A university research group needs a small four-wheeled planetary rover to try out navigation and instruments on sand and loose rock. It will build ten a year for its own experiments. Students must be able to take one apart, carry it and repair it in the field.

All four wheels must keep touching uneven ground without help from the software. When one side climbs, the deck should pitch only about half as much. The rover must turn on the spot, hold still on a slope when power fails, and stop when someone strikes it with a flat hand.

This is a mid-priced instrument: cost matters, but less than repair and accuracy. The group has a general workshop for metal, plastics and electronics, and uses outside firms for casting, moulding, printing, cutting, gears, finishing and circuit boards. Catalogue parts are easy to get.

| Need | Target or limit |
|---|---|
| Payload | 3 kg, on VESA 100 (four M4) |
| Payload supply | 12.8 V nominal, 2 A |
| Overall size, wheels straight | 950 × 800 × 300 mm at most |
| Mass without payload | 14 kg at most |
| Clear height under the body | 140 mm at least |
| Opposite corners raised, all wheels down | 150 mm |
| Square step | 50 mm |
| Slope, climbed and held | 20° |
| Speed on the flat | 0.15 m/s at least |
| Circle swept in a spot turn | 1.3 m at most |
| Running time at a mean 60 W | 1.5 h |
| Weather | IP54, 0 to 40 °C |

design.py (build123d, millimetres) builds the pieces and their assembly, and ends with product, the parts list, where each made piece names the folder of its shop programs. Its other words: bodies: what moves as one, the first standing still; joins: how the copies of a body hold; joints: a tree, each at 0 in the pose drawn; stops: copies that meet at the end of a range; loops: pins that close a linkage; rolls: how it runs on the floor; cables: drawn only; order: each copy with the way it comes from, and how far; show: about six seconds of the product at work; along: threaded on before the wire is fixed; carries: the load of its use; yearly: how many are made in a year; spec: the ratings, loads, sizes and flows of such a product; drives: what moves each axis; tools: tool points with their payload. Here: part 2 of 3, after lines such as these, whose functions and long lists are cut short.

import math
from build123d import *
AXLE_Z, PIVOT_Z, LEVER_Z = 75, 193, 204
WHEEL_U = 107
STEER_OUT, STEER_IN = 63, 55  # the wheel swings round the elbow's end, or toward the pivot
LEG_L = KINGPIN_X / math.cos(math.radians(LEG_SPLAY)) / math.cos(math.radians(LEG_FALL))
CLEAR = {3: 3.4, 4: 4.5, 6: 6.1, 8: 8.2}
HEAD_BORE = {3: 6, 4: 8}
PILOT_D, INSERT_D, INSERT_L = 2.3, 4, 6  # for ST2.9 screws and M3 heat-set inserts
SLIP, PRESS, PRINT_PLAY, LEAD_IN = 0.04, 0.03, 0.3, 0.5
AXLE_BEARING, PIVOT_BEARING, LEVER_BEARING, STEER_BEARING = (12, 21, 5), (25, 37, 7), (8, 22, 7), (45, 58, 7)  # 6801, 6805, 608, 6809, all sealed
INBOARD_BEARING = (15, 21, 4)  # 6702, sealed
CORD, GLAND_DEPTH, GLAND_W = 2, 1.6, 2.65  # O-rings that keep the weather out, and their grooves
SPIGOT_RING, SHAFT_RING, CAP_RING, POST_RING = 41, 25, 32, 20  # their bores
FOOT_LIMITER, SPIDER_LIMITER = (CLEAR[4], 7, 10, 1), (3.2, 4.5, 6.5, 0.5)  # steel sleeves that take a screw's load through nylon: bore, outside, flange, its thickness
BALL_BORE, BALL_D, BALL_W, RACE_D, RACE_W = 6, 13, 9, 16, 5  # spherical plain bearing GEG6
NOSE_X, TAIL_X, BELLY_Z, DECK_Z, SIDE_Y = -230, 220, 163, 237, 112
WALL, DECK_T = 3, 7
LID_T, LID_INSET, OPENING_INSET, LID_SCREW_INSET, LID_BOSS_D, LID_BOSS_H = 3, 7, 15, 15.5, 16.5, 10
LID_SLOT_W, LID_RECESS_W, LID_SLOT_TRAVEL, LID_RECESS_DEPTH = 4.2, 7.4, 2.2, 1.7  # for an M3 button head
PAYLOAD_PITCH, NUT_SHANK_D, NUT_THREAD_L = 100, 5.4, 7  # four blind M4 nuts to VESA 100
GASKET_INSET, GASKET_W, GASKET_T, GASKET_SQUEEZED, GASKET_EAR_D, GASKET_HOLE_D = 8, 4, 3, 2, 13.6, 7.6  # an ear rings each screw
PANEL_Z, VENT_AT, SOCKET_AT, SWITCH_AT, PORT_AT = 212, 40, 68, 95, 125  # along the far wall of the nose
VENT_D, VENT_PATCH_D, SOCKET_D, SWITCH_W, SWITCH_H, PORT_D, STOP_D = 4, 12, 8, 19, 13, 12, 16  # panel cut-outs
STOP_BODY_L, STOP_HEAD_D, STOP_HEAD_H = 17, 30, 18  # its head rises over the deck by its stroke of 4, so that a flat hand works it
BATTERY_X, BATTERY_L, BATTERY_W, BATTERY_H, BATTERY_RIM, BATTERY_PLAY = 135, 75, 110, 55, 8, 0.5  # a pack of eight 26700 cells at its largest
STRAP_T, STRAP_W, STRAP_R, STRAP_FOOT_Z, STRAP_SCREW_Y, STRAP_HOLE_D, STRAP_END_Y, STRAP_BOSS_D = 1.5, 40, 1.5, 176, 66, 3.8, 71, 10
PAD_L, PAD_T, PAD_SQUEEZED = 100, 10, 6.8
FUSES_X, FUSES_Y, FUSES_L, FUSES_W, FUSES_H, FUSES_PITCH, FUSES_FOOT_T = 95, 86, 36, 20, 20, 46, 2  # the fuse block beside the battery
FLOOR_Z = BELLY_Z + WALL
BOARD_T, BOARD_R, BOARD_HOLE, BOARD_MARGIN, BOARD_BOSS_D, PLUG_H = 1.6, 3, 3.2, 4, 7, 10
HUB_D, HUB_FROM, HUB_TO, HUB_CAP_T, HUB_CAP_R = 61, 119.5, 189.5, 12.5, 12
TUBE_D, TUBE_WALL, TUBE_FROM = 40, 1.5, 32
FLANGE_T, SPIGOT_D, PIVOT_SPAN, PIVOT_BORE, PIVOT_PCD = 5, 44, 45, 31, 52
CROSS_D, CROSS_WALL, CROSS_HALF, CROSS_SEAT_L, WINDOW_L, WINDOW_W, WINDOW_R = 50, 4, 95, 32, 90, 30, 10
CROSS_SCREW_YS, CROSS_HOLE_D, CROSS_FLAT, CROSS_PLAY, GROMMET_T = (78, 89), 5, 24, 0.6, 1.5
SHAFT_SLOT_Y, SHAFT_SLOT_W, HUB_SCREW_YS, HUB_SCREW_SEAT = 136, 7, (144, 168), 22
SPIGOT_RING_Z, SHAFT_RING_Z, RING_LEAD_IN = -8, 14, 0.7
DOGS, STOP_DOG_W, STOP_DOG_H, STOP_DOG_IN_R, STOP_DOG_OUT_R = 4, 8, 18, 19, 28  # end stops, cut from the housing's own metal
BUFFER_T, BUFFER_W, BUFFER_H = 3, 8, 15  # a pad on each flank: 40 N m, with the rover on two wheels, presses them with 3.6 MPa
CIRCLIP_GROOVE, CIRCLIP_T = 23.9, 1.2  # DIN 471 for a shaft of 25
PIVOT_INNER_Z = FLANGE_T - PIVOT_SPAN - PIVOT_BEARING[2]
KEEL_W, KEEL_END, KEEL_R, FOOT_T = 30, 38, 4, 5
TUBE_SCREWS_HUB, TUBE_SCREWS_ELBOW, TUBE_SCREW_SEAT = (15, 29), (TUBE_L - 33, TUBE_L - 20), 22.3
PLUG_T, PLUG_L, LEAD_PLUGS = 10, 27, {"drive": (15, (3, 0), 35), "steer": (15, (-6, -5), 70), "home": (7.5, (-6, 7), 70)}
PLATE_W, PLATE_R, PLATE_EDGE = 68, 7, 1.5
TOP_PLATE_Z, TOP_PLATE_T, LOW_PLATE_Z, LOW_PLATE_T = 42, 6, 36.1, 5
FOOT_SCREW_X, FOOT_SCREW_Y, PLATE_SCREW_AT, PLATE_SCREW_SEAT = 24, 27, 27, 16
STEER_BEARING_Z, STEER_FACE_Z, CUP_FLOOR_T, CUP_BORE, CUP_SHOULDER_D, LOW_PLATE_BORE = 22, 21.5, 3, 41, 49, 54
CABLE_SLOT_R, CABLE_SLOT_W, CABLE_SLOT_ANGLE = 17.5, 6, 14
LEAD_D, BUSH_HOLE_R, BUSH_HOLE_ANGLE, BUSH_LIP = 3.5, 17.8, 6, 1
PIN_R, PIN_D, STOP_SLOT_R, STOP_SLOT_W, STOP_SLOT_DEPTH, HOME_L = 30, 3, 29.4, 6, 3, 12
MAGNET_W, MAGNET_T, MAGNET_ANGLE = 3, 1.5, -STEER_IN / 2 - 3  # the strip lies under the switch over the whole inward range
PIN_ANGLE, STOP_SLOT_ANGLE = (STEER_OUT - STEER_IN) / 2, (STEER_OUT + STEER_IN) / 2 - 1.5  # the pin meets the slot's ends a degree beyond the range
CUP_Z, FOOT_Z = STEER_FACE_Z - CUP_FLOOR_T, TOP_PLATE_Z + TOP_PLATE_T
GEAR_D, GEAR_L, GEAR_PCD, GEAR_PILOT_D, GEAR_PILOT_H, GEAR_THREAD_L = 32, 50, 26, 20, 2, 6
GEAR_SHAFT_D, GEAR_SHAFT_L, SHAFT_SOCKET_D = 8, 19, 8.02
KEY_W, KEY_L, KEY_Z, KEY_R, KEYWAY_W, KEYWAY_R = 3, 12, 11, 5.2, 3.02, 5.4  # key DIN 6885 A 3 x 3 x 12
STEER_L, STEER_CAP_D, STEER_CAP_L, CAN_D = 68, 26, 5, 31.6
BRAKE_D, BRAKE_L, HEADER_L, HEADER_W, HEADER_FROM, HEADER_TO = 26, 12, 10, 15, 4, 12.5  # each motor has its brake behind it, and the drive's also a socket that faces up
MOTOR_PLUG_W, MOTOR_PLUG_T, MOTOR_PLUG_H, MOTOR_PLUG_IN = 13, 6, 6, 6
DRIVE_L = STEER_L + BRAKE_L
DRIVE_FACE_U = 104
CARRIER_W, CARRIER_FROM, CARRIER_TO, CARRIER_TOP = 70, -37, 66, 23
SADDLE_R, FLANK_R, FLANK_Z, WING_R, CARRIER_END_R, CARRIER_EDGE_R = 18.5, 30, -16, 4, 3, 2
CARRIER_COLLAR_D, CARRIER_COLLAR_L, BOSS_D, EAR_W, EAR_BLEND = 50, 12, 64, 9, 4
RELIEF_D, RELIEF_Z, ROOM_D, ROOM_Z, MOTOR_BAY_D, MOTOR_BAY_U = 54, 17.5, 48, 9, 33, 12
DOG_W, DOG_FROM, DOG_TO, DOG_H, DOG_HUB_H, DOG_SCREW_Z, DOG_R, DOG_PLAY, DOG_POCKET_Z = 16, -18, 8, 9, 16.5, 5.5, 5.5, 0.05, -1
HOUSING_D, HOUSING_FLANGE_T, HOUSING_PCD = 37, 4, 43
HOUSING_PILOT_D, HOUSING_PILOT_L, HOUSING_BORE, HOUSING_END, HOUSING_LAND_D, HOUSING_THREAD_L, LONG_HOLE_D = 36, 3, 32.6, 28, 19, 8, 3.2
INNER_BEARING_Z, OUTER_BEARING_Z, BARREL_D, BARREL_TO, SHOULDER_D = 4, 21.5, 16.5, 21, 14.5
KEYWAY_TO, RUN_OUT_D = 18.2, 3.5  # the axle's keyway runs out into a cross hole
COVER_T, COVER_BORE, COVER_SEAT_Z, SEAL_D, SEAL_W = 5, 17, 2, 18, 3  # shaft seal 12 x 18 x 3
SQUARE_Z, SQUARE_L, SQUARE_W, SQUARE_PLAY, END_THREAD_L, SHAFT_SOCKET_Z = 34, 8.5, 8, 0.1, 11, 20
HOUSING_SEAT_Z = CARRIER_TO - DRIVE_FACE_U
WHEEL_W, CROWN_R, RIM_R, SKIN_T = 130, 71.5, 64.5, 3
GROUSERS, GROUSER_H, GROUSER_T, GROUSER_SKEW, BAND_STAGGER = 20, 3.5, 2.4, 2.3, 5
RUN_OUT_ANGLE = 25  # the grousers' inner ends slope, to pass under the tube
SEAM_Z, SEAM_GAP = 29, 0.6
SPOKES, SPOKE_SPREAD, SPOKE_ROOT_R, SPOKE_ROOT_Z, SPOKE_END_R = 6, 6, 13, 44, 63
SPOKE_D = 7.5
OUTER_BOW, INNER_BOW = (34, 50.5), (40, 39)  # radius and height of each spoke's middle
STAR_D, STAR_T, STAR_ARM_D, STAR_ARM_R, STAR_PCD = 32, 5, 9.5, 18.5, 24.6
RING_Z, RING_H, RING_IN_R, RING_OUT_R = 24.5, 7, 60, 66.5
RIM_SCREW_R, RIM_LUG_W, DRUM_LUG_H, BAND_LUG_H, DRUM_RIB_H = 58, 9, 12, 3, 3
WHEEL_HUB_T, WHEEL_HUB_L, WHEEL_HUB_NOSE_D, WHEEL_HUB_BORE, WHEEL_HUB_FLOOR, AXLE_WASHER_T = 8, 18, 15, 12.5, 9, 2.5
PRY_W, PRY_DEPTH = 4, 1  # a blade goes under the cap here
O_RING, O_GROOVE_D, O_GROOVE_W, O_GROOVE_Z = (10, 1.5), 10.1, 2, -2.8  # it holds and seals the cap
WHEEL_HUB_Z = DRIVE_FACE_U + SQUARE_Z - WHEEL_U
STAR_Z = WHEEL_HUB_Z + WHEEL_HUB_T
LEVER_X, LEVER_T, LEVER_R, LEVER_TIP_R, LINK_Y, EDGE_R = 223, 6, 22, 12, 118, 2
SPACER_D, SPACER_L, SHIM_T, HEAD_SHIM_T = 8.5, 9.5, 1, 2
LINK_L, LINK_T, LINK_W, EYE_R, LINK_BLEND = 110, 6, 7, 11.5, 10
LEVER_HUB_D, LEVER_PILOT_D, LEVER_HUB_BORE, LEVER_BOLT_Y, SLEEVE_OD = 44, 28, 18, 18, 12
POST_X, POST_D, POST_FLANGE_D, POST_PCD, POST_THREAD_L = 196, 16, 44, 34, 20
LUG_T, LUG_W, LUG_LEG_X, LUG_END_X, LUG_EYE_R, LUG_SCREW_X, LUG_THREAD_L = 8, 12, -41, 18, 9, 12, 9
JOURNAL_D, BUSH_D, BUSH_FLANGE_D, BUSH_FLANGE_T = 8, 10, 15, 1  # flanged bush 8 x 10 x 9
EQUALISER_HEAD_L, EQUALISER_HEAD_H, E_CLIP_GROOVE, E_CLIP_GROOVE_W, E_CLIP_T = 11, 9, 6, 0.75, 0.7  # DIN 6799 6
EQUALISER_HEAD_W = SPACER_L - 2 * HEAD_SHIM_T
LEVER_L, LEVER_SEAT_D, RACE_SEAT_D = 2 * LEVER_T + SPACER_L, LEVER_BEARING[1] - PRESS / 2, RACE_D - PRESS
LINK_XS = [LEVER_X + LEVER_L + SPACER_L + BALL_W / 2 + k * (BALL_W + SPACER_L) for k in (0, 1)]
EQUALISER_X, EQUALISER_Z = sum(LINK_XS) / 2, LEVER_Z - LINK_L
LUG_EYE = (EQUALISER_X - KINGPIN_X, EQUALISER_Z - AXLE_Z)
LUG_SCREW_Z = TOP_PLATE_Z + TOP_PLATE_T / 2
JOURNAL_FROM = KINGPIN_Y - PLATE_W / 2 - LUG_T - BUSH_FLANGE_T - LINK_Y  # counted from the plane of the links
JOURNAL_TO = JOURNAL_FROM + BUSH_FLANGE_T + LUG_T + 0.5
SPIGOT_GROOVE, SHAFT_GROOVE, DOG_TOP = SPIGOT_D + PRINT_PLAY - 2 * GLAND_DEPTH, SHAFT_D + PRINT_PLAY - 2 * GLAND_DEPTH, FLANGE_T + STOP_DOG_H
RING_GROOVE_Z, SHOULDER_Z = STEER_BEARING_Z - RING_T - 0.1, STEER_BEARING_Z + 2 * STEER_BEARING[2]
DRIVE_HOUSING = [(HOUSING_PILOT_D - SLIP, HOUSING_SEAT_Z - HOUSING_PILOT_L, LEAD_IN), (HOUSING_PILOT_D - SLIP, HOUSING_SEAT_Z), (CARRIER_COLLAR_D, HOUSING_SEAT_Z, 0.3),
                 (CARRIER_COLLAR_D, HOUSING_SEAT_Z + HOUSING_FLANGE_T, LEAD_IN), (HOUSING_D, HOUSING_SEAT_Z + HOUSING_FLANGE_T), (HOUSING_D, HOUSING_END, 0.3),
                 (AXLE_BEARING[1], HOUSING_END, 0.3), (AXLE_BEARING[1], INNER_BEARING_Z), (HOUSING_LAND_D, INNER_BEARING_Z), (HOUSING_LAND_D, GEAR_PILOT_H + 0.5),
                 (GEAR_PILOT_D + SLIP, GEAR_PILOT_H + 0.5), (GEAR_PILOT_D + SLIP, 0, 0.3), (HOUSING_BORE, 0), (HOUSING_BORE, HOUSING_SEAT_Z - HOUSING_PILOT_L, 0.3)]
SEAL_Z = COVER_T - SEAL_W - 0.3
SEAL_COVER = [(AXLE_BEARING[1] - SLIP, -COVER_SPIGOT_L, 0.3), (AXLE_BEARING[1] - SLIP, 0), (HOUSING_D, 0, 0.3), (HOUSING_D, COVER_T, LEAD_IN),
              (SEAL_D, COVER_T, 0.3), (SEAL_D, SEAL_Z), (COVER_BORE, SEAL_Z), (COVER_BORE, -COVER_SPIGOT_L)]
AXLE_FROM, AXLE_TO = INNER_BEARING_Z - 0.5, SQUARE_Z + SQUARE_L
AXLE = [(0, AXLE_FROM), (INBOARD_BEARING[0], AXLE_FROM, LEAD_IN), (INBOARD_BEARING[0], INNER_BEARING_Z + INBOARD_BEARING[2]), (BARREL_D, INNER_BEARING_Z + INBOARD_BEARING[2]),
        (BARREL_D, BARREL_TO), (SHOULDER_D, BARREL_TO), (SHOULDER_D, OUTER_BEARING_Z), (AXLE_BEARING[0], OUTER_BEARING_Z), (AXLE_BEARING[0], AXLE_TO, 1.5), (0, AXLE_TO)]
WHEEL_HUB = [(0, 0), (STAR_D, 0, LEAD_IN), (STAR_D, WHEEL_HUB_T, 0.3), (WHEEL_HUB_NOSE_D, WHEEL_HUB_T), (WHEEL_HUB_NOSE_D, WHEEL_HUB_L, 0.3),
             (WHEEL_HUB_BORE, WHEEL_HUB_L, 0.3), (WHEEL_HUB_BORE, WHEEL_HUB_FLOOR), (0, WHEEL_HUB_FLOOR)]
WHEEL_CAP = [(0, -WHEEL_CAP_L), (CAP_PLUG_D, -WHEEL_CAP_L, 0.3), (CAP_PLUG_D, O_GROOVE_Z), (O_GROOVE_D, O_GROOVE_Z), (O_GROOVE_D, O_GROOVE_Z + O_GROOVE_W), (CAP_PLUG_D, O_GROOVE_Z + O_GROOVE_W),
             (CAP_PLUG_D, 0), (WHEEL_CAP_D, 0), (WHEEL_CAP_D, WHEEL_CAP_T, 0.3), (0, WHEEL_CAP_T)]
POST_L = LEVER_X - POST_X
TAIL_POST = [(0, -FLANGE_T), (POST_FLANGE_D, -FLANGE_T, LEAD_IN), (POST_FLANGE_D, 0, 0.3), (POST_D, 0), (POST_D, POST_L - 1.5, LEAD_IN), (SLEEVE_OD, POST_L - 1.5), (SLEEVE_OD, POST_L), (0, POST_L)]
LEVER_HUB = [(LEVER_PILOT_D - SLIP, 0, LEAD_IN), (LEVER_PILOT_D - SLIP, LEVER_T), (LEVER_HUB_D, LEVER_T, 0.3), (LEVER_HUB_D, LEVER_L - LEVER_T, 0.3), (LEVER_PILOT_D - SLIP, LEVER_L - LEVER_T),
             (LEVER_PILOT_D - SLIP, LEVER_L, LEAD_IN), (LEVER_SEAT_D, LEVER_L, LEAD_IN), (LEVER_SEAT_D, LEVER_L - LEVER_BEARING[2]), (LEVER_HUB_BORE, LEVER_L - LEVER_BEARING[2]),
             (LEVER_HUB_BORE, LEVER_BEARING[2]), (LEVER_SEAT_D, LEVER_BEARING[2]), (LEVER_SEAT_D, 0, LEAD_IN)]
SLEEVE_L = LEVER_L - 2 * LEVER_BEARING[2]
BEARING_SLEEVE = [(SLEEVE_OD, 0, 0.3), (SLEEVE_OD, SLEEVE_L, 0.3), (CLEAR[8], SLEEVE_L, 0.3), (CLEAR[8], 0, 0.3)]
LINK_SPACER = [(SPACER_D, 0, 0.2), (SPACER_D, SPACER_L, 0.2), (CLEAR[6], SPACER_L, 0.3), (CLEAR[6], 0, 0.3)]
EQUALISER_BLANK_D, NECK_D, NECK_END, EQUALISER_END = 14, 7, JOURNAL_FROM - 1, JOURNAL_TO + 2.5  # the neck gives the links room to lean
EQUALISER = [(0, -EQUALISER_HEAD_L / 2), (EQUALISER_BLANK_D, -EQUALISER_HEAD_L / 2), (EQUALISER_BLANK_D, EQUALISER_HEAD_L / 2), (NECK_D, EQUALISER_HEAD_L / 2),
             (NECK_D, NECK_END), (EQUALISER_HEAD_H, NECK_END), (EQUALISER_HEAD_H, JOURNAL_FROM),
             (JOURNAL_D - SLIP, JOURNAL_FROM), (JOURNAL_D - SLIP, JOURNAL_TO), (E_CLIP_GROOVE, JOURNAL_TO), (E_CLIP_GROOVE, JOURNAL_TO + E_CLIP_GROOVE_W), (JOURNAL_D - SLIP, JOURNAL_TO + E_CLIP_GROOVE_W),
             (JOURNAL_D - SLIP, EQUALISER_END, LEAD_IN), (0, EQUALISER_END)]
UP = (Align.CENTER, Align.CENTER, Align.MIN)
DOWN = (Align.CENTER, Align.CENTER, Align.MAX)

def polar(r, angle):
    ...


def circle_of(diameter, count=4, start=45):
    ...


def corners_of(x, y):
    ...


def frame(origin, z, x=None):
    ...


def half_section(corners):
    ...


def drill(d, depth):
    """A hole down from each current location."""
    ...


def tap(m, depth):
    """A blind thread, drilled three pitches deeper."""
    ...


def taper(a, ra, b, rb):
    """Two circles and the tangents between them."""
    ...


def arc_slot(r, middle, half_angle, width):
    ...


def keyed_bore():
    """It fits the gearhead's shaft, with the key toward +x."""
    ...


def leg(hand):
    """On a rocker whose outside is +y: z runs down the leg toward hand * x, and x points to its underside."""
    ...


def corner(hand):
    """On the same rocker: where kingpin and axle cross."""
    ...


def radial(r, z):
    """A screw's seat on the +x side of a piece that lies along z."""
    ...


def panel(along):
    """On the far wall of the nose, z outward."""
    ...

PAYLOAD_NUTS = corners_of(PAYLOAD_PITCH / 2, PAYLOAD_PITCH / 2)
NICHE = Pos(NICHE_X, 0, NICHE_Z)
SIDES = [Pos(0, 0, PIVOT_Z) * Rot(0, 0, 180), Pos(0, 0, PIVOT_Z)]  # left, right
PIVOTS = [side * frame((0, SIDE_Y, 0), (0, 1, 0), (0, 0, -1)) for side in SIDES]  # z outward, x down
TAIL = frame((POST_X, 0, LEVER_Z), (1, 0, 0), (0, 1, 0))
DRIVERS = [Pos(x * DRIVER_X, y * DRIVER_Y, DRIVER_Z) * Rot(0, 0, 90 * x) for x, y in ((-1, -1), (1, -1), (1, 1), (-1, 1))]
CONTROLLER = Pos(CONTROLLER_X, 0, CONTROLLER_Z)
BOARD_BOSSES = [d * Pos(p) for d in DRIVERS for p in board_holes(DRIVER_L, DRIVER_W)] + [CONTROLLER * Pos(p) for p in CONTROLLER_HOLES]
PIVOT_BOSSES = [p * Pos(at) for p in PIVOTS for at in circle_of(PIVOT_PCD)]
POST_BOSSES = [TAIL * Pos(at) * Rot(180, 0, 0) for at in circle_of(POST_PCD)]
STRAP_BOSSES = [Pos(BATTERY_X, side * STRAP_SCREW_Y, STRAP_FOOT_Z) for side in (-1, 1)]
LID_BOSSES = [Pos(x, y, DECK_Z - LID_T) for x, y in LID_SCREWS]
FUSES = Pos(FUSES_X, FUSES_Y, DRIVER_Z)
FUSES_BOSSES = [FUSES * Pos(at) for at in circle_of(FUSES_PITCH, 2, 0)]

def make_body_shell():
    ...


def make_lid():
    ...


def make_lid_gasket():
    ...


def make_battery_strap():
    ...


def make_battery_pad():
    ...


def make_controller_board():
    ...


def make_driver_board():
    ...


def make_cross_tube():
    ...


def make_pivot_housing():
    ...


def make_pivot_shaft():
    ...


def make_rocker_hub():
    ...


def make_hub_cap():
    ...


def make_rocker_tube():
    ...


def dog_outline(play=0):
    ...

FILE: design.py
def dog_bore():
    with BuildSketch() as bore:
        add(keyed_bore(), rotation=90)
    return bore.sketch


def make_steering_dog():
    with BuildPart() as dog:
        extrude(dog_outline(), DOG_H)
        chamfer(dog.edges().group_by(Axis.Z)[0], LEAD_IN)
        Cylinder(DOG_W / 2 - LEAD_IN, DOG_HUB_H, align=UP)
        extrude(dog_bore(), DOG_HUB_H, mode=Mode.SUBTRACT)
        with Locations((0, 0, DOG_HUB_H)):
            CounterSinkHole(SHAFT_SOCKET_D / 2, GEAR_SHAFT_D / 2 + 0.3, DOG_HUB_H, 90)
        with Locations(radial(DOG_W / 2, DOG_SCREW_Z)):  # the set screw only keeps it on the shaft
            drill(4, DOG_W / 2)
    return dog.part


def saddle_outline():
    """The carrier's section across the axle."""
    flank_x = math.sqrt((SADDLE_R + FLANK_R) ** 2 - FLANK_Z ** 2)
    meet = Vector(flank_x, FLANK_Z) * (SADDLE_R / (SADDLE_R + FLANK_R))
    wing = Vector(CARRIER_W / 2, FLANK_Z + math.sqrt(FLANK_R ** 2 - (flank_x - CARRIER_W / 2) ** 2))
    with BuildSketch() as outline:
        with BuildLine():
            ThreePointArc((-meet.X, meet.Y), (0, -SADDLE_R), meet)
            RadiusArc(meet, wing, FLANK_R)
            Polyline(wing, (wing.X, CARRIER_TOP), (-wing.X, CARRIER_TOP), (-wing.X, wing.Y))
            RadiusArc((-wing.X, wing.Y), (-meet.X, meet.Y), FLANK_R)
        make_face()
        fillet([v for v in outline.vertices() if abs(v.Y - wing.Y) < 0.01], WING_R)
    return outline.sketch


def collar_outline():
    """The carrier's section at its outer end."""
    with BuildSketch() as outline:
        Circle(CARRIER_COLLAR_D / 2)
        with Locations((0, CARRIER_TOP)):
            Rectangle(CARRIER_W, CARRIER_W, align=(Align.CENTER, Align.MIN), mode=Mode.SUBTRACT)
        add(saddle_outline())
        fillet([v for v in outline.vertices() if abs(math.hypot(v.X, v.Y) - CARRIER_COLLAR_D / 2) < 0.01 and v.Y < CARRIER_TOP - 5], EAR_BLEND)
    return outline.sketch


def boss_outline():
    with BuildSketch() as outline:
        Circle(BOSS_D / 2)
        for turn in (45, 135):
            SlotCenterToCenter(2 * math.hypot(PLATE_SCREW_AT, PLATE_SCREW_AT), EAR_W, rotation=turn)
        fillet([v for v in outline.vertices() if abs(math.hypot(v.X, v.Y) - BOSS_D / 2) < 0.01 and min(abs(v.X), abs(v.Y)) > 1], EAR_BLEND)
    return outline.sketch


def make_carrier():
    outer_end = Plane.XZ.offset(-CARRIER_TO)
    with BuildPart() as carrier:
        with BuildSketch(outer_end):
            add(saddle_outline())
        extrude(amount=CARRIER_TO - CARRIER_FROM)
        fillet(carrier.edges().group_by(Axis.Y)[0], CARRIER_END_R)
        with BuildSketch(outer_end):
            add(collar_outline())
        extrude(amount=CARRIER_COLLAR_L)
        with BuildSketch(outer_end):  # the long upper edges are rounded
            with Locations((0, CARRIER_TOP)):
                Rectangle(CARRIER_W + 2, 2 * CARRIER_EDGE_R)
                RectangleRounded(CARRIER_W, CARRIER_TOP, CARRIER_EDGE_R, align=(Align.CENTER, Align.MAX), mode=Mode.SUBTRACT)
        extrude(amount=CARRIER_TO - CARRIER_FROM, mode=Mode.SUBTRACT)
        with BuildSketch(Plane.XY.offset(CARRIER_TOP)):
            add(boss_outline())
        extrude(amount=LOW_PLATE_Z - CARRIER_TOP)
        with Locations((0, 0, LOW_PLATE_Z)):  # bearing seat, relief, and the room in which the cable winds
            CounterSinkHole(STEER_BEARING[1] / 2, STEER_BEARING[1] / 2 + LEAD_IN, LOW_PLATE_Z - STEER_BEARING_Z, 90)
            drill(RELIEF_D, LOW_PLATE_Z - RELIEF_Z)
            drill(ROOM_D, LOW_PLATE_Z - ROOM_Z)
        with BuildSketch(Plane.XY.offset(DOG_POCKET_Z)):
            add(dog_outline(DOG_PLAY))
        extrude(amount=ROOM_Z - DOG_POCKET_Z, mode=Mode.SUBTRACT)
        with Locations(*[(x, y, PLATE_SCREW_SEAT) for x, y in corners_of(PLATE_SCREW_AT, PLATE_SCREW_AT)]):
            drill(HEAD_BORE[3], CARRIER_COLLAR_D)
            Hole(CLEAR[3] / 2)
        with Locations(frame((0, CARRIER_TO, 0), (0, 1, 0), (1, 0, 0))):  # the drive motor lies in here
            drill(MOTOR_BAY_D, CARRIER_TO - MOTOR_BAY_U)
            drill(HOUSING_PILOT_D, HOUSING_PILOT_L + 1)
            with Locations(*circle_of(HOUSING_PCD)):
                tap(3, HOUSING_THREAD_L)
    return carrier.part


# ---- Wheel drive

def make_drive_housing():
    with BuildPart() as housing:
        revolve(half_section(DRIVE_HOUSING), Axis.Z)
        with Locations(*[(x, y, HOUSING_SEAT_Z + HOUSING_FLANGE_T) for x, y in circle_of(HOUSING_PCD)]):
            drill(CLEAR[3], HOUSING_FLANGE_T)
        with Locations(*[(x, y, HOUSING_END) for x, y in circle_of(GEAR_PCD)]):
            drill(LONG_HOLE_D, HOUSING_END)
    return housing.part


def make_seal_cover():
    with BuildPart() as cover:
        revolve(half_section(SEAL_COVER), Axis.Z)
        with Locations(*[(x, y, COVER_T) for x, y in circle_of(GEAR_PCD)]):
            drill(HEAD_BORE[3], COVER_T - COVER_SEAT_Z)
            drill(LONG_HOLE_D, COVER_T)
    return cover.part


def make_axle():
    with BuildPart() as axle:
        revolve(half_section(AXLE), Axis.Z)
        with BuildSketch(Plane.XY.offset(SQUARE_Z)):
            Circle(BARREL_D / 2)
            Rectangle(SQUARE_W - SQUARE_PLAY, SQUARE_W - SQUARE_PLAY, mode=Mode.SUBTRACT)
        extrude(amount=SQUARE_L, mode=Mode.SUBTRACT)
        with Locations((0, 0, AXLE_TO)):
            tap(4, END_THREAD_L)
        with Locations(Pos(0, 0, AXLE_FROM) * Rot(180, 0, 0)):
            CounterSinkHole(SHAFT_SOCKET_D / 2, GEAR_SHAFT_D / 2 + 0.3, SHAFT_SOCKET_Z - AXLE_FROM, 90)
            drill(GEAR_SHAFT_D - 0.2, SHAFT_SOCKET_Z - AXLE_FROM + 1)
        with Locations(radial(BARREL_D / 2, KEYWAY_TO)):
            drill(RUN_OUT_D, BARREL_D / 2)
        extrude(keyed_bore(), KEYWAY_TO, mode=Mode.SUBTRACT)
    return axle.part


def make_wheel_hub():
    with BuildPart() as hub:
        revolve(half_section(WHEEL_HUB), Axis.Z)
        with BuildSketch():
            Rectangle(SQUARE_W, SQUARE_W)
        extrude(amount=WHEEL_HUB_FLOOR, mode=Mode.SUBTRACT)
        with Locations(*[(x, y, WHEEL_HUB_T) for x, y in circle_of(STAR_PCD, SPOKES, 30)]):
            drill(3, WHEEL_HUB_T)
        with Locations((0, 0, WHEEL_HUB_L)):
            Box(PRY_W, STAR_D, PRY_DEPTH, align=DOWN, mode=Mode.SUBTRACT)
    return hub.part


def make_wheel_cap():
    with BuildPart() as cap:
        revolve(half_section(WHEEL_CAP), Axis.Z)
    return cap.part


# ---- Wheel

def barrel_section(inside, outside, z0, z1):
    """The strip between two offsets of the barrel's curve, from z0 to z1."""
    arc = lambda lift: [(RIM_R + lift, -WHEEL_W / 2), (CROWN_R + lift, 0), (RIM_R + lift, WHEEL_W / 2)]
    with BuildSketch(Plane.XZ) as section:
        with BuildLine():
            ThreePointArc(*arc(outside))
            ThreePointArc(*arc(inside))
            Line(arc(inside)[0], arc(outside)[0])
            Line(arc(inside)[2], arc(outside)[2])
        make_face()
        with Locations((0, z0)):
            Rectangle(WHEEL_W, z1 - z0, align=Align.MIN, mode=Mode.INTERSECT)
    return section.sketch


def tread(z0, z1, stagger):
    with BuildSketch(Plane.XZ) as run_out:
        with Locations((RIM_R + 0.5, -WHEEL_W / 2)):
            Rectangle(3 * GROUSER_H, 6 * GROUSER_H, -RUN_OUT_ANGLE, Align.MIN)
    with BuildPart() as grouser:
        extrude(barrel_section(-1, GROUSER_H, z0 + 0.1, z1 - 0.1), GROUSER_T / 2, both=True)
        extrude(run_out.sketch, GROUSER_T, both=True, mode=Mode.SUBTRACT)
    with BuildPart() as part:
        revolve(barrel_section(-SKIN_T, 0, z0, z1), Axis.Z)
        with PolarLocations(0, GROUSERS, stagger):
            add(grouser.part, rotation=(-GROUSER_SKEW, 0, 0))
    return part.part


def rim_lugs(reach):
    with BuildSketch() as lugs:
        with PolarLocations(RIM_SCREW_R, SPOKES, 30):
            Circle(RIM_LUG_W / 2)
            Rectangle(reach - RIM_SCREW_R, RIM_LUG_W, align=(Align.MIN, Align.CENTER))
    return lugs.sketch


RIM_SCREWS = circle_of(2 * RIM_SCREW_R, SPOKES, 30)


def make_wheel_drum():
    edge, seat_r, skin_r = SEAM_Z - SEAM_GAP / 2, RING_OUT_R + PRINT_PLAY / 2, CROWN_R - SKIN_T
    with BuildPart() as drum:
        add(tread(-WHEEL_W / 2, edge, 0))
        revolve(half_section([(2 * RING_IN_R + 4, RING_Z - DRUM_RIB_H), (2 * skin_r, RING_Z - DRUM_RIB_H), (2 * skin_r, edge), (2 * seat_r, edge, 0.3), (2 * seat_r, RING_Z), (2 * RING_IN_R + 4, RING_Z)]), Axis.Z)
        with BuildSketch(Plane.XY.offset(RING_Z)):
            add(rim_lugs(skin_r + 0.5))
        extrude(amount=-DRUM_LUG_H)
        with Locations(*[(x, y, RING_Z) for x, y in RIM_SCREWS]):
            drill(PILOT_D, DRUM_LUG_H)
    return drum.part


def make_wheel_band():
    with BuildPart() as band:
        add(tread(SEAM_Z + SEAM_GAP / 2, WHEEL_W / 2, BAND_STAGGER))
        with BuildSketch(Plane.XY.offset(RING_Z + RING_H)):
            add(rim_lugs(RING_OUT_R + 1.2))
        extrude(amount=BAND_LUG_H)
        with Locations(*[(x, y, RING_Z + RING_H + BAND_LUG_H) for x, y in RIM_SCREWS]):
            drill(BOARD_HOLE, BAND_LUG_H)
    return band.part


def spoke(bow, turn):
    """One bowed spoke, its plane turned about the root."""
    plane = Plane(Pos(SPOKE_ROOT_R, 0, 0) * Rot(0, 0, turn) * Plane.XZ.location)
    with BuildPart() as part:
        with BuildLine(plane) as way:
            ThreePointArc((0, SPOKE_ROOT_Z), (bow[0] - SPOKE_ROOT_R, bow[1]), (SPOKE_END_R - SPOKE_ROOT_R, RING_Z + RING_H / 2))
        with BuildSketch(Plane(way.line @ 0, z_dir=way.line % 0)):
            Circle(SPOKE_D / 2 + (0.1 if turn > 0 else -0.1))
        sweep()
    return part.part


def make_wheel_spider():
    with BuildPart() as pair:
        with Locations(radial(STAR_ARM_R, STAR_Z + STAR_ARM_D / 2 + 0.1)):
            Cylinder(STAR_ARM_D / 2, STAR_ARM_R - 6, align=DOWN)
        add(spoke(OUTER_BOW, SPOKE_SPREAD))
        add(spoke(INNER_BOW, -SPOKE_SPREAD))
    with BuildPart() as spider:
        with BuildSketch(Plane.XY.offset(RING_Z)):
            Circle(RING_OUT_R)
            Circle(RING_IN_R, mode=Mode.SUBTRACT)
            add(rim_lugs(RING_IN_R + 3))
            with Locations(*RIM_SCREWS):
                Circle(BOARD_HOLE / 2, mode=Mode.SUBTRACT)
        extrude(amount=RING_H)
        with Locations((0, 0, STAR_Z)):
            Cylinder(STAR_D / 2, STAR_T, align=UP)
        with PolarLocations(0, SPOKES):
            add(pair.part)
        with Locations((0, 0, WHEEL_W / 2)):
            drill(WHEEL_HUB_NOSE_D + PRINT_PLAY, WHEEL_W / 2)
            with Locations(*circle_of(STAR_PCD, SPOKES, 30)):
                drill(SPIDER_LIMITER[2] + PRINT_PLAY, WHEEL_W / 2 - STAR_Z - STAR_T)
                drill(SPIDER_LIMITER[1], WHEEL_W / 2)
    return spider.part


# ---- Differential

def make_tail_post():
    with BuildPart() as post:
        revolve(half_section(TAIL_POST), Axis.Z)
        with Locations((0, 0, POST_L)):
            tap(8, POST_THREAD_L)
        with Locations(*circle_of(POST_PCD)):
            drill(CLEAR[3], FLANGE_T)
    return post.part


def make_lever_hub():
    with BuildPart() as hub:
        revolve(half_section(LEVER_HUB), Axis.Z)
        with Locations((LEVER_BOLT_Y, 0), (-LEVER_BOLT_Y, 0)):
            Hole(CLEAR[3] / 2)
    return hub.part


def lever_outline():
    with BuildSketch() as outline:
        for end in (-1, 1):
            add(taper((0, 0), LEVER_R, (end * LINK_Y, 0), LEVER_TIP_R))
    return outline.sketch


def make_lever_plate():
    with BuildPart() as plate:
        extrude(lever_outline(), LEVER_T)
        fillet(plate.edges().group_by(Axis.Z)[0] + plate.edges().group_by(Axis.Z)[-1], EDGE_R)
        Hole(LEVER_PILOT_D / 2)
        with Locations((LEVER_BOLT_Y, 0), (-LEVER_BOLT_Y, 0)):
            Hole(CLEAR[3] / 2)
        with Locations((LINK_Y, 0), (-LINK_Y, 0)):
            Hole(CLEAR[6] / 2)
    return plate.part


def link_outline():
    with BuildSketch() as outline:
        Rectangle(LINK_L, LINK_W)
        with Locations((LINK_L / 2, 0), (-LINK_L / 2, 0)):
            Circle(EYE_R)
        fillet([v for v in outline.vertices() if abs(abs(v.Y) - LINK_W / 2) < 0.01], LINK_BLEND)
    return outline.sketch


def make_link():
    with BuildPart() as link:
        extrude(link_outline(), LINK_T)
        fillet(link.edges().group_by(Axis.Z)[0] + link.edges().group_by(Axis.Z)[-1], EDGE_R)
        with Locations((LINK_L / 2, 0, LINK_T), (-LINK_L / 2, 0, LINK_T)):
            CounterSinkHole(RACE_SEAT_D / 2, RACE_D / 2 + 0.3, LINK_T, 90)
    return link.part


def lug_outline():
    """It runs along the kingpin's plate, drops clear of the carrier, and reaches forward to the links."""
    eye_x, low, top = LUG_EYE[0], LUG_EYE[1] - LUG_EYE_R, TOP_PLATE_Z + LUG_W - 1
    with BuildSketch() as outline:
        Polygon((LUG_END_X, TOP_PLATE_Z), (LUG_END_X, top), (LUG_LEG_X - LUG_W, top), (LUG_LEG_X - LUG_W, low + 2 * LUG_EYE_R), (eye_x, low + 2 * LUG_EYE_R),
                (eye_x, low), (LUG_LEG_X, low), (LUG_LEG_X, TOP_PLATE_Z), align=None)
        fillet([v for v in outline.vertices() if v.X > eye_x + 1], EAR_BLEND)
        with Locations(LUG_EYE):
            Circle(LUG_EYE_R)
    return outline.sketch


def make_link_lug():
    with BuildPart() as lug:
        extrude(lug_outline(), LUG_T)
        with Locations(LUG_EYE):
            Hole(BUSH_D / 2)
        with Locations((LUG_SCREW_X, LUG_SCREW_Z), (-LUG_SCREW_X, LUG_SCREW_Z)):
            Hole(CLEAR[3] / 2)
    return lug.part


def make_equaliser():
    with BuildPart() as pin:
        revolve(half_section(EQUALISER), Axis.Z)
        with BuildSketch():
            Circle(EQUALISER_BLANK_D)
            Rectangle(EQUALISER_HEAD_W, EQUALISER_HEAD_H, mode=Mode.SUBTRACT)
        extrude(amount=EQUALISER_HEAD_L / 2, both=True, mode=Mode.SUBTRACT)
        with Locations(radial(EQUALISER_HEAD_W / 2, 0)):
            drill(CLEAR[6], EQUALISER_HEAD_W)
    return pin.part


def make_bearing_sleeve():
    with BuildPart() as sleeve:
        revolve(half_section(BEARING_SLEEVE), Axis.Z)
    return sleeve.part


def make_link_spacer():
    with BuildPart() as spacer:
        revolve(half_section(LINK_SPACER), Axis.Z)
    return spacer.part


# ---- Bought parts

def turned(*corners):
    with BuildPart() as part:
        revolve(half_section(corners), Axis.Z)
    return part.part


def ring(bore, outside, width, edge=0.2):
    return turned((outside, 0, edge), (outside, width, edge), (bore, width, edge), (bore, 0, edge))


def socket_screw(m, length, head, key):
    """head: the corners of its half section."""
    top = head[-1][1]
    with BuildPart() as screw:
        revolve(half_section([(0, -length), (m, -length, 0.12 * m), (m, 0), *head, (0, top)]), Axis.Z)
        with BuildSketch(Plane.XY.offset(top)):
            RegularPolygon(key / 2, 6, major_radius=False)
        extrude(amount=-0.55 * top, mode=Mode.SUBTRACT)
    return screw.part


def cap_screw(m, length):
    d, key = {3: (5.5, 2.5), 4: (7, 3), 8: (13, 6)}[m]
    return socket_screw(m, length, [(d, 0), (d, m, 0.1 * m)], key)


def button_screw(m, length):
    d, key = 1.9 * m if m < 6 else 10.5, {3: 2, 4: 2.5, 6: 4}[m]
    return socket_screw(m, length, [(d, 0), (d, 0.08 * m), (0.9 * d, 0.22 * m), (0.7 * d, 0.4 * m), (0.48 * d, 0.55 * m)], key)


def tapping_screw(length):
    return turned((0, -length), (0.6, -length), (2.9, 2.3 - length), (2.9, 0), (5.5, 0), (5.5, 1.4), (3.6, 2.4), (0, 2.4))


def sunk_tapping_screw(length):
    return turned((0, -length), (0.6, -length), (2.9, 2.3 - length), (2.9, -1.3), (5.5, 0), (0, 0))


def set_screw(m, length):
    with BuildPart() as screw:
        revolve(half_section([(0, -length), (m, -length, 0.12 * m), (m, 0), (0, 0)]), Axis.Z)
        with BuildSketch():
            RegularPolygon(m / 4, 6, major_radius=False)
        extrude(amount=-0.39 * length, mode=Mode.SUBTRACT)
    return screw.part


def block(length, width, height):
    with BuildPart() as part:
        Box(length, width, height, align=UP)
    return part.part


def limiter(bore, outside, flange, flange_t, length):
    return turned((outside + 2 * PRESS, -length, 0.2), (outside + 2 * PRESS, 0), (flange, 0), (flange, flange_t), (bore, flange_t), (bore, -length))


def blind_nut():
    return turned((0, -11), (5.2, -11), (5.2, -3.3), (8, -3.3), (8, 0), (NUT_SHANK_D, 0), (NUT_SHANK_D, 1.4), (4, 1.4), (4, -NUT_THREAD_L), (0, -NUT_THREAD_L))


def capped_socket(d, inside, cap_d, cap_h):
    return turned((0, -inside), (d - 1.5, -inside), (d - 1.5, -8), (d, -8), (d, 0), (cap_d + 1, 0), (cap_d + 1, 2), (cap_d, 2), (cap_d, cap_h, 1), (0, cap_h))


def stop_button():
    return turned((0, -STOP_BODY_L), (14, -STOP_BODY_L), (14, -12), (STOP_D, -12), (STOP_D, 0), (21, 0), (21, 5), (12, 5), (12, 11), (STOP_HEAD_D, 11), (STOP_HEAD_D, STOP_HEAD_H, 3), (0, STOP_HEAD_H))


def magnet_strip():
    with BuildPart() as strip:
        extrude(arc_slot(PIN_R, 0, STEER_IN / 2, MAGNET_W - 0.1), MAGNET_T)
    return strip.part


def lead_bush():
    """The drive's lead is bonded into it, and so never slides in the kingpin."""
    with BuildPart() as bush:
        extrude(arc_slot(CABLE_SLOT_R, 0, CABLE_SLOT_ANGLE, CABLE_SLOT_W), CUP_FLOOR_T)
        extrude(arc_slot(CABLE_SLOT_R, 0, CABLE_SLOT_ANGLE, CABLE_SLOT_W + 2 * BUSH_LIP), BUSH_LIP, dir=(0, 0, -1))
        extrude(arc_slot(BUSH_HOLE_R, 0, BUSH_HOLE_ANGLE, LEAD_D + 0.2), CUP_FLOOR_T, both=True, mode=Mode.SUBTRACT)
    return bush.part


def o_ring(bore, cord):
    with BuildPart() as seal:
        Torus((bore + cord) / 2, cord / 2)
    return seal.part


def window_grommet():
    """A channel strip laid round the edge of the cross tube's window."""
    with BuildPart() as strip:
        with BuildSketch(Plane.YZ):
            RectangleRounded(WINDOW_W + 2 * GROMMET_T, WINDOW_L + 2 * GROMMET_T, WINDOW_R + GROMMET_T)
            RectangleRounded(WINDOW_W - 2 * GROMMET_T, WINDOW_L - 2 * GROMMET_T, WINDOW_R - GROMMET_T, mode=Mode.SUBTRACT)
        extrude(amount=CROSS_D)
        Cylinder(CROSS_D / 2 + GROMMET_T, 2 * WINDOW_L, mode=Mode.INTERSECT)
        Cylinder(CROSS_D / 2 - CROSS_WALL - GROMMET_T, 2 * WINDOW_L, mode=Mode.SUBTRACT)
        add(make_cross_tube(), mode=Mode.SUBTRACT)
    return strip.part


def nut(m, flats, height):
    with BuildPart() as part:
        with BuildSketch():
            RegularPolygon(flats / 2, 6, major_radius=False)
            Circle(m / 2, mode=Mode.SUBTRACT)
        extrude(amount=height)
    return part.part


def inner_ring(bore, outside, width):
    return ring(bore, bore + 0.32 * (outside - bore), width, 0.3)


def outer_ring(bore, outside, width):
    return ring(bore + 0.32 * (outside - bore) + 0.4, outside, width, 0.3)


def open_ring(bore, outside, width, gap):
    with BuildPart() as clip:
        with BuildSketch():
            Circle(outside / 2)
            Circle(bore / 2, mode=Mode.SUBTRACT)
            Rectangle(outside, gap, align=(Align.MIN, Align.CENTER), mode=Mode.SUBTRACT)
        extrude(amount=width)
    return clip.part


def link_ball():
    with BuildPart() as ball:
        Sphere(BALL_D / 2)
        Box(BALL_D, BALL_D, BALL_W, mode=Mode.INTERSECT)
        Hole(BALL_BORE / 2)
    return ball.part


def link_race():
    with BuildPart() as race:
        Cylinder(RACE_D / 2, RACE_W)
        Sphere(BALL_D / 2 + 0.04, mode=Mode.SUBTRACT)
    return race.part


def gearmotor_case(*rear):
    with BuildPart() as case:
        revolve(half_section([*rear, (CAN_D, -GEAR_L), (GEAR_D, -GEAR_L), (GEAR_D, 0, LEAD_IN), (GEAR_PILOT_D, 0), (GEAR_PILOT_D, GEAR_PILOT_H, 0.3), (0, GEAR_PILOT_H)]), Axis.Z)
        with Locations((0, 0, GEAR_PILOT_H)):
            drill(GEAR_SHAFT_D + 0.1, 10.1)
        with Locations(*circle_of(GEAR_PCD)):
            drill(3, GEAR_THREAD_L)
    return case.part


def steering_gearmotor():
    return gearmotor_case((0, -STEER_L - BRAKE_L), (BRAKE_D, -STEER_L - BRAKE_L, LEAD_IN), (STEER_CAP_D, STEER_CAP_L - STEER_L), (CAN_D, STEER_CAP_L - STEER_L))

MOTOR_SOCKET = frame((HEADER_FROM, 0, -DRIVE_L - HEADER_L / 2), (-1, 0, 0), (0, 0, 1))


def motor_plug():
    with BuildPart() as housing:
        with Locations((0, 0, -MOTOR_PLUG_IN)):
            Box(MOTOR_PLUG_T, MOTOR_PLUG_W, MOTOR_PLUG_IN + MOTOR_PLUG_H, align=UP)
        with Locations((-MOTOR_PLUG_T / 2, 0, -MOTOR_PLUG_IN / 2)):  # its latch
            Box(0.8, 4, 2)
    return housing.part


def drive_gearmotor():
    with BuildPart() as case:
        add(gearmotor_case((0, -DRIVE_L), (BRAKE_D, -DRIVE_L, LEAD_IN), (BRAKE_D, -STEER_L), (CAN_D, -STEER_L)))
        with Locations(MOTOR_SOCKET):
            Box(HEADER_L, HEADER_W, HEADER_TO - HEADER_FROM, align=DOWN)
            add(motor_plug(), mode=Mode.SUBTRACT)
    return case.part


def gearmotor_shaft():
    with BuildPart() as shaft:
        revolve(half_section([(0, GEAR_PILOT_H - 10), (GEAR_SHAFT_D, GEAR_PILOT_H - 10), (GEAR_SHAFT_D, GEAR_SHAFT_L, 0.3), (0, GEAR_SHAFT_L)]), Axis.Z)
        with BuildSketch(Plane.YZ):  # it comes with its key
            with Locations((0, KEY_Z)):
                SlotOverall(KEY_L, KEY_W, rotation=90)
        extrude(amount=KEY_R)
    return shaft.part


def battery():
    with BuildPart() as pack:
        Box(BATTERY_L, BATTERY_W, BATTERY_H, align=UP)
        fillet(pack.edges(), 2)
    return pack.part


def fuse_block():
    with BuildPart() as block:
        with BuildSketch():
            RectangleRounded(FUSES_PITCH + 10, FUSES_W, BOARD_R)
            with Locations(*circle_of(FUSES_PITCH, 2, 0)):
                Circle(CLEAR[3] / 2, mode=Mode.SUBTRACT)
        extrude(amount=FUSES_FOOT_T)
        Box(FUSES_L, FUSES_W, FUSES_H, align=UP)
        with Locations((-6, 0, FUSES_H), (2, 0, FUSES_H)):  # its two blade fuses
            Box(5, 19, 6, align=UP)
    return block.part


def main_switch():
    with BuildPart() as switch:
        Box(SWITCH_W, SWITCH_H, 12, align=DOWN)
        Box(SWITCH_W + 2.5, SWITCH_H + 2.5, 2, align=UP)
        Box(SWITCH_W - 3, SWITCH_H - 3, 4.5, align=UP)
        with Locations((0, 0, -WALL)):  # its catches
            Box(SWITCH_W + 1.1, 5, 2, align=DOWN)
        with Locations((-4, 0, -12), (4, 0, -12)):
            Box(0.8, 4.8, 6, align=DOWN)
    return switch.part


# ---- Where the copies stand

CORNER_NAMES = ["left front", "left rear", "right rear", "right front"]
HANDS = [1, -1, 1, -1]
CORNERS = [side * corner(hand) for side in SIDES for hand in (1, -1)]  # y outward
LEGS = [side * leg(hand) for side in SIDES for hand in (1, -1)]
FLIP = Rot(180, 0, 0)
CROSS = frame((0, 0, PIVOT_Z), (0, 1, 0), (0, 0, 1))
DRIVES = [c * frame((0, DRIVE_FACE_U, 0), (0, 1, 0), (0, 0, -1)) for c in CORNERS]  # z outward, x down
WHEELS = [d * Pos(0, 0, WHEEL_U - DRIVE_FACE_U) * Rot(0, 0, 90) for d in DRIVES]
STEERS = [c * frame((0, 0, STEER_FACE_Z), (0, 0, -1), (0, 1, 0)) for c in CORNERS]  # z down, x outward
LEVER = TAIL * Pos(0, 0, POST_L)
TIPS = [LEVER * Pos(side * LINK_Y, 0, 0) for side in (-1, 1)]
EQUALISERS = [frame((EQUALISER_X, side * LINK_Y, EQUALISER_Z), (0, side, 0), (1, 0, 0)) for side in (-1, 1)]
EYES = [frame((x, side * LINK_Y, z), (1, 0, 0), (0, 1, 0)) for side in (-1, 1) for x in LINK_XS for z in (LEVER_Z, EQUALISER_Z)]
BOLT_X = LINK_XS[1] + BALL_W / 2
LUG_FACE = -PLATE_W / 2 - LUG_T
PLUG_NAMES = {"drive": "Lead plug", "steer": "Steering lead plug", "home": "Home lead plug"}


def each(places, *shifts):
    return [place * shift for place in places for shift in shifts]


def pattern(points, z):
    return [Pos(x, y, z) for x, y in points]


def handed(shift):
    return [c * shift(hand) for c, hand in zip(CORNERS, HANDS)]


AT = {
    "Body shell": [Pos()],
    "Lid": [Pos(0, 0, DECK_Z - LID_T)],
    "Lid gasket": [Pos(0, 0, DECK_Z - LID_T - GASKET_SQUEEZED)],
    "Insert": LID_BOSSES + PIVOT_BOSSES + POST_BOSSES + STRAP_BOSSES,
    "Lid screw": each(LID_BOSSES, Pos(0, 0, LID_T - LID_RECESS_DEPTH)),
    "Payload nut": pattern(PAYLOAD_NUTS, DECK_Z - LID_T),
    "Battery": [Pos(BATTERY_X, 0, FLOOR_Z)],
    "Battery pad": [Pos(BATTERY_X, 0, FLOOR_Z + BATTERY_H + PAD_SQUEEZED - PAD_T)],
    "Battery strap": [Pos(BATTERY_X, 0, STRAP_FOOT_Z)],
    "Strap screw": each(STRAP_BOSSES, Pos(0, 0, STRAP_T)),
    "Fuse block": [FUSES],
    "Fuse block screw": each(FUSES_BOSSES, Pos(0, 0, FUSES_FOOT_T)),
    "Controller board": [CONTROLLER],
    "Driver board": DRIVERS,
    "Board screw": each(BOARD_BOSSES, Pos(0, 0, BOARD_T)),
    "Main switch": [panel(SWITCH_AT)],
    "Stop button": [NICHE],
    "Stop button nut": [NICHE * Pos(0, 0, -WALL) * FLIP],
    "Charging socket": [panel(SOCKET_AT)],
    "Socket nut": [panel(SOCKET_AT) * Pos(0, 0, -WALL) * FLIP],
    "Payload socket": [panel(PORT_AT)],
    "Payload socket nut": [panel(PORT_AT) * Pos(0, 0, -WALL) * FLIP],
    "Vent membrane": [panel(VENT_AT) * Pos(0, 0, -WALL) * FLIP],
    "Cross tube": [CROSS],
    "Window grommet": [CROSS],
    "Cross tube screw with thread lock": [Pos(0, side * y, PIVOT_Z + CROSS_FLAT) for side in (-1, 1) for y in CROSS_SCREW_YS],
    "Pivot housing": PIVOTS,
    "Pivot screw": each(PIVOT_BOSSES, Pos(0, 0, FLANGE_T)),
    "Rocker buffer": each(PIVOTS, *[Rot(0, 0, 360 * k / DOGS) * Pos(STOP_DOG_IN_R + BUFFER_W / 2, side * STOP_DOG_W / 2, DOG_TOP - BUFFER_H / 2) * Rot(-90 * side, 0, 0)
                                    for k in range(DOGS) for side in (-1, 1)]),
    "Spigot O-ring": each(PIVOTS, Pos(0, 0, SPIGOT_RING_Z + GLAND_W / 2)),
    "Shaft O-ring": each(PIVOTS, Pos(0, 0, SHAFT_RING_Z + GLAND_W / 2)),
    "Hub cap O-ring": each(PIVOTS, Pos(0, 0, HUB_TO - SIDE_Y - GLAND_DEPTH / 2)),
    "Pivot bearing outer": each(PIVOTS, Pos(0, 0, FLANGE_T - PIVOT_BEARING[2]), Pos(0, 0, FLANGE_T - PIVOT_SPAN) * FLIP),
    "Pivot shaft": PIVOTS,
    "Pivot circlip": each(PIVOTS, Pos(0, 0, PIVOT_INNER_Z) * FLIP),
    "Rocker hub": SIDES,
    "Hub screw with thread lock": each(PIVOTS, *[radial(HUB_SCREW_SEAT, y - SIDE_Y) for y in HUB_SCREW_YS]),
    "Hub cap": each(PIVOTS, Pos(0, 0, HUB_TO - SIDE_Y)),
    "Rocker tube": each(LEGS, Pos(0, 0, TUBE_FROM)),
    "Tube bush": each(LEGS, Pos(0, 0, TUBE_FROM)),
    **{PLUG_NAMES[name]: each(LEGS, Pos(*across, LEG_L - along - PLUG_L)) for name, (_, across, along) in LEAD_PLUGS.items()},
    "Socket screw": each(LEGS, *[radial(TUBE_SCREW_SEAT, TUBE_FROM + s) for s in TUBE_SCREWS_HUB]),
    "Elbow screw": each(LEGS, *[radial(TUBE_D / 2 - 0.1, TUBE_FROM + s) for s in TUBE_SCREWS_ELBOW]),
    "Elbow": CORNERS[0::2],
    "Mirrored elbow": CORNERS[1::2],
    "Foot limiter": each(CORNERS, *pattern(corners_of(FOOT_SCREW_X, FOOT_SCREW_Y), FOOT_Z + FOOT_T)),
    "Foot screw with thread lock": each(CORNERS, *pattern(corners_of(FOOT_SCREW_X, FOOT_SCREW_Y), FOOT_Z + FOOT_T + FOOT_LIMITER[3])),
    "Kingpin": CORNERS,
    "Lead bush": handed(lambda hand: Pos(0, 0, CUP_Z) * Rot(0, 0, 90 + hand * 90)),
    "Steering gearmotor": STEERS,
    "Steering motor screw": each(STEERS, *pattern(circle_of(GEAR_PCD), CUP_FLOOR_T)),
    "Home switch": handed(lambda hand: Pos(hand * PIN_R, 0, TOP_PLATE_Z)),
    "Home switch nut": handed(lambda hand: Pos(hand * PIN_R, 0, FOOT_Z) * Rot(0, 0, 90)),
    "Steering bearing outer": each(CORNERS, Pos(0, 0, SHOULDER_Z) * FLIP, Pos(0, 0, STEER_BEARING_Z + STEER_BEARING[2]) * FLIP),
    "Snap ring": each(CORNERS, Pos(0, 0, STEER_BEARING_Z) * FLIP),
    "Bearing plate": handed(lambda hand: Pos(0, 0, LOW_PLATE_Z) if hand > 0 else Pos(0, 0, LOW_PLATE_Z + LOW_PLATE_T) * Rot(0, 180, 0)),
    "Stop pin": handed(lambda hand: Pos(*polar(PIN_R, 90 + hand * PIN_ANGLE), LOW_PLATE_Z + 0.3)),
    "Home magnet": handed(lambda hand: Pos(0, 0, LOW_PLATE_Z + LOW_PLATE_T - MAGNET_T) * Rot(0, 0, 90 + hand * (MAGNET_ANGLE - 90))),
    "Plate screw": each(each(CORNERS, *pattern(corners_of(PLATE_SCREW_AT, PLATE_SCREW_AT), PLATE_SCREW_SEAT)), FLIP),
    "Steering dog": CORNERS,
    "Dog set screw": each(CORNERS, radial(GEAR_SHAFT_D / 2 + 4, DOG_SCREW_Z)),
    "Carrier": CORNERS,
    "Drive housing": DRIVES,
    "Housing screw": each(DRIVES, *pattern(circle_of(HOUSING_PCD), HOUSING_SEAT_Z + HOUSING_FLANGE_T)),
    "Drive gearmotor": DRIVES,
    "Motor plug": each(DRIVES, MOTOR_SOCKET),
    "Axle": DRIVES,
    "Inboard bearing outer": each(DRIVES, Pos(0, 0, INNER_BEARING_Z + INBOARD_BEARING[2]) * FLIP),
    "Axle bearing outer": each(DRIVES, Pos(0, 0, OUTER_BEARING_Z)),
    "Seal cover": each(DRIVES, Pos(0, 0, HOUSING_END)),
    "Axle seal": each(DRIVES, Pos(0, 0, HOUSING_END + SEAL_Z)),
    "Cover screw": each(DRIVES, *pattern(circle_of(GEAR_PCD), HOUSING_END + COVER_SEAT_Z)),
    "Wheel hub": each(WHEELS, Pos(0, 0, WHEEL_HUB_Z)),
    "Axle washer": each(WHEELS, Pos(0, 0, WHEEL_HUB_Z + WHEEL_HUB_FLOOR)),
    "Axle screw": each(WHEELS, Pos(0, 0, WHEEL_HUB_Z + WHEEL_HUB_FLOOR + AXLE_WASHER_T)),
    "Wheel cap": each(WHEELS, Pos(0, 0, WHEEL_HUB_Z + WHEEL_HUB_L)),
    "Cap O-ring": each(WHEELS, Pos(0, 0, WHEEL_HUB_Z + WHEEL_HUB_L + O_GROOVE_Z + O_GROOVE_W / 2)),
    "Wheel spider": WHEELS,
    "Spider limiter": each(WHEELS, *pattern(circle_of(STAR_PCD, SPOKES, 30), STAR_Z + STAR_T)),
    "Spider screw": each(WHEELS, *pattern(circle_of(STAR_PCD, SPOKES, 30), STAR_Z + STAR_T + SPIDER_LIMITER[3])),
    "Wheel drum": WHEELS,
    "Wheel band": WHEELS,
    "Rim screw": each(WHEELS, *pattern(RIM_SCREWS, RING_Z + RING_H + BAND_LUG_H)),
    "Tail post": [TAIL],
    "Post O-ring": [TAIL * Pos(0, 0, GLAND_DEPTH / 2)],
    "Post screw": each(POST_BOSSES, Pos(0, 0, FLANGE_T)),
    "Lever bolt": [LEVER * Pos(0, 0, LEVER_L + SLEEVE_L)],
    "Bearing sleeve": each([LEVER], Pos(0, 0, LEVER_BEARING[2]), Pos(0, 0, LEVER_L)),
    "Lever bearing outer": each([LEVER], Pos(0, 0, LEVER_BEARING[2]) * FLIP, Pos(0, 0, LEVER_L - LEVER_BEARING[2])),
    "Lever hub": [LEVER],
    "Lever plate": each([LEVER], Pos(0, 0, LEVER_T) * FLIP, Pos(0, 0, LEVER_L - LEVER_T)),
    "Lever screw": each([LEVER], *[Pos(y, 0, 0) * FLIP for y in (-LEVER_BOLT_Y, LEVER_BOLT_Y)]),
    "Lever nut": each([LEVER], *[Pos(y, 0, LEVER_L) for y in (-LEVER_BOLT_Y, LEVER_BOLT_Y)]),
    "Link spacer": each(TIPS, Pos(0, 0, LEVER_T), Pos(0, 0, LEVER_L), Pos(0, 0, LEVER_L + SPACER_L + BALL_W)),
    "Upper shim": each(TIPS, Pos(0, 0, BOLT_X - LEVER_X)),
    "Upper link bolt": each(TIPS, FLIP),
    "Upper link nut": each(TIPS, Pos(0, 0, BOLT_X + SHIM_T - LEVER_X)),
    "Link": [frame((x - LINK_T / 2, side * LINK_Y, LEVER_Z - LINK_L / 2), (1, 0, 0), (0, 0, 1)) for side in (-1, 1) for x in LINK_XS],
    "Link ball": EYES,
    "Equaliser": EQUALISERS,
    "Head shim": each(EQUALISERS, *[Rot(0, 0, turn) * radial(EQUALISER_HEAD_W / 2, 0) for turn in (0, 180)]),
    "Lower shim": each(EQUALISERS, *[Rot(0, 0, turn) * radial(BOLT_X - EQUALISER_X, 0) for turn in (0, 180)]),
    "Lower link bolt": each(EQUALISERS, radial(BOLT_X + SHIM_T - EQUALISER_X, 0)),
    "Lower link nut": each(EQUALISERS, radial(EQUALISER_X - BOLT_X - SHIM_T, 0) * FLIP),
    "Equaliser clip": each(EQUALISERS, Pos(0, 0, JOURNAL_TO + 0.02)),
    "Lug bush": each(EQUALISERS, Pos(0, 0, JOURNAL_FROM + BUSH_FLANGE_T) * FLIP),
    "Link lug": [CORNERS[1] * frame((0, LUG_FACE, 0), (0, 1, 0), (-1, 0, 0)), CORNERS[2] * frame((0, LUG_FACE + LUG_T, 0), (0, -1, 0), (1, 0, 0))],
    "Lug screw": each(CORNERS[1:3], *[frame((x, LUG_FACE, LUG_SCREW_Z), (0, -1, 0)) for x in (-LUG_SCREW_X, LUG_SCREW_X)]),
}
UNITS = {"Pivot bearing outer": "Pivot bearing inner", "Steering bearing outer": "Steering bearing inner", "Axle bearing outer": "Axle bearing inner", "Lever bearing outer": "Lever bearing inner",
         "Inboard bearing outer": "Inboard bearing inner", "Steering gearmotor": "Steering output", "Drive gearmotor": "Drive output", "Link ball": "Link race"}
AT.update({mate: AT[name] for name, mate in UNITS.items()})


def placed(name, piece):
    return [place * piece for place in AT[name]]


if __name__ == "__main__":
    assembly = Compound(children=[
        *placed("Body shell", make_body_shell()),  # Body shell
        *placed("Lid", make_lid()),  # Lid
        *placed("Lid gasket", make_lid_gasket()),  # Lid gasket
        *placed("Insert", turned((INSERT_D, -INSERT_L), (INSERT_D, 0), (3, 0), (3, -INSERT_L))),  # Insert
        *placed("Lid screw", button_screw(3, 8)),  # Lid screw
        *placed("Payload nut", blind_nut()),  # Payload nut
        *placed("Battery", battery()),  # Battery
        *placed("Battery pad", make_battery_pad()),  # Battery pad
        *placed("Battery strap", make_battery_strap()),  # Battery strap
        *placed("Strap screw", button_screw(3, 8)),  # Strap screw
        *placed("Fuse block", fuse_block()),  # Fuse block
        *placed("Fuse block screw", tapping_screw(9.5)),  # Fuse block screw
        *placed("Controller board", make_controller_board()),  # Controller board
        *placed("Driver board", make_driver_board()),  # Driver board
        *placed("Board screw", tapping_screw(9.5)),  # Board screw
        *placed("Main switch", main_switch()),  # Main switch
        *placed("Stop button", stop_button()),  # Stop button
        *placed("Stop button nut", nut(STOP_D, 19, 4)),  # Stop button nut
        *placed("Charging socket", capped_socket(SOCKET_D, 13, 12, 9)),  # Charging socket
        *placed("Socket nut", nut(SOCKET_D, 10, 2)),  # Socket nut
        *placed("Payload socket", capped_socket(PORT_D, 14, 15, 13)),  # Payload socket
        *placed("Payload socket nut", nut(PORT_D, 15, 3)),  # Payload socket nut
        *placed("Vent membrane", turned((0, 0), (VENT_PATCH_D, 0), (VENT_PATCH_D, 0.3), (0, 0.3))),  # Vent membrane
        *placed("Cross tube", make_cross_tube()),  # Cross tube
        *placed("Window grommet", window_grommet()),  # Window grommet
        *placed("Cross tube screw with thread lock", cap_screw(4, 8)),  # Cross tube screw with thread lock
        *placed("Pivot housing", make_pivot_housing()),  # Pivot housing
        *placed("Pivot screw", button_screw(3, 10)),  # Pivot screw
        *placed("Rocker buffer", block(BUFFER_W, BUFFER_H, BUFFER_T)),  # Rocker buffer
        *placed("Spigot O-ring", o_ring(SPIGOT_RING, CORD)),  # Spigot O-ring
        *placed("Shaft O-ring", o_ring(SHAFT_RING, CORD)),  # Shaft O-ring
        *placed("Hub cap O-ring", o_ring(CAP_RING, CORD)),  # Hub cap O-ring
        *placed("Pivot bearing outer", outer_ring(*PIVOT_BEARING)),  # Pivot bearing outer
        *placed("Pivot bearing inner", inner_ring(*PIVOT_BEARING)),  # Pivot bearing inner
        *placed("Pivot shaft", make_pivot_shaft()),  # Pivot shaft
        *placed("Pivot circlip", open_ring(CIRCLIP_GROOVE, 28.6, CIRCLIP_T, 3)),  # Pivot circlip
        *placed("Rocker hub", make_rocker_hub()),  # Rocker hub
        *placed("Hub screw with thread lock", cap_screw(4, 12)),  # Hub screw with thread lock
        *placed("Hub cap", make_hub_cap()),  # Hub cap
        *placed("Rocker tube", make_rocker_tube()),  # Rocker tube
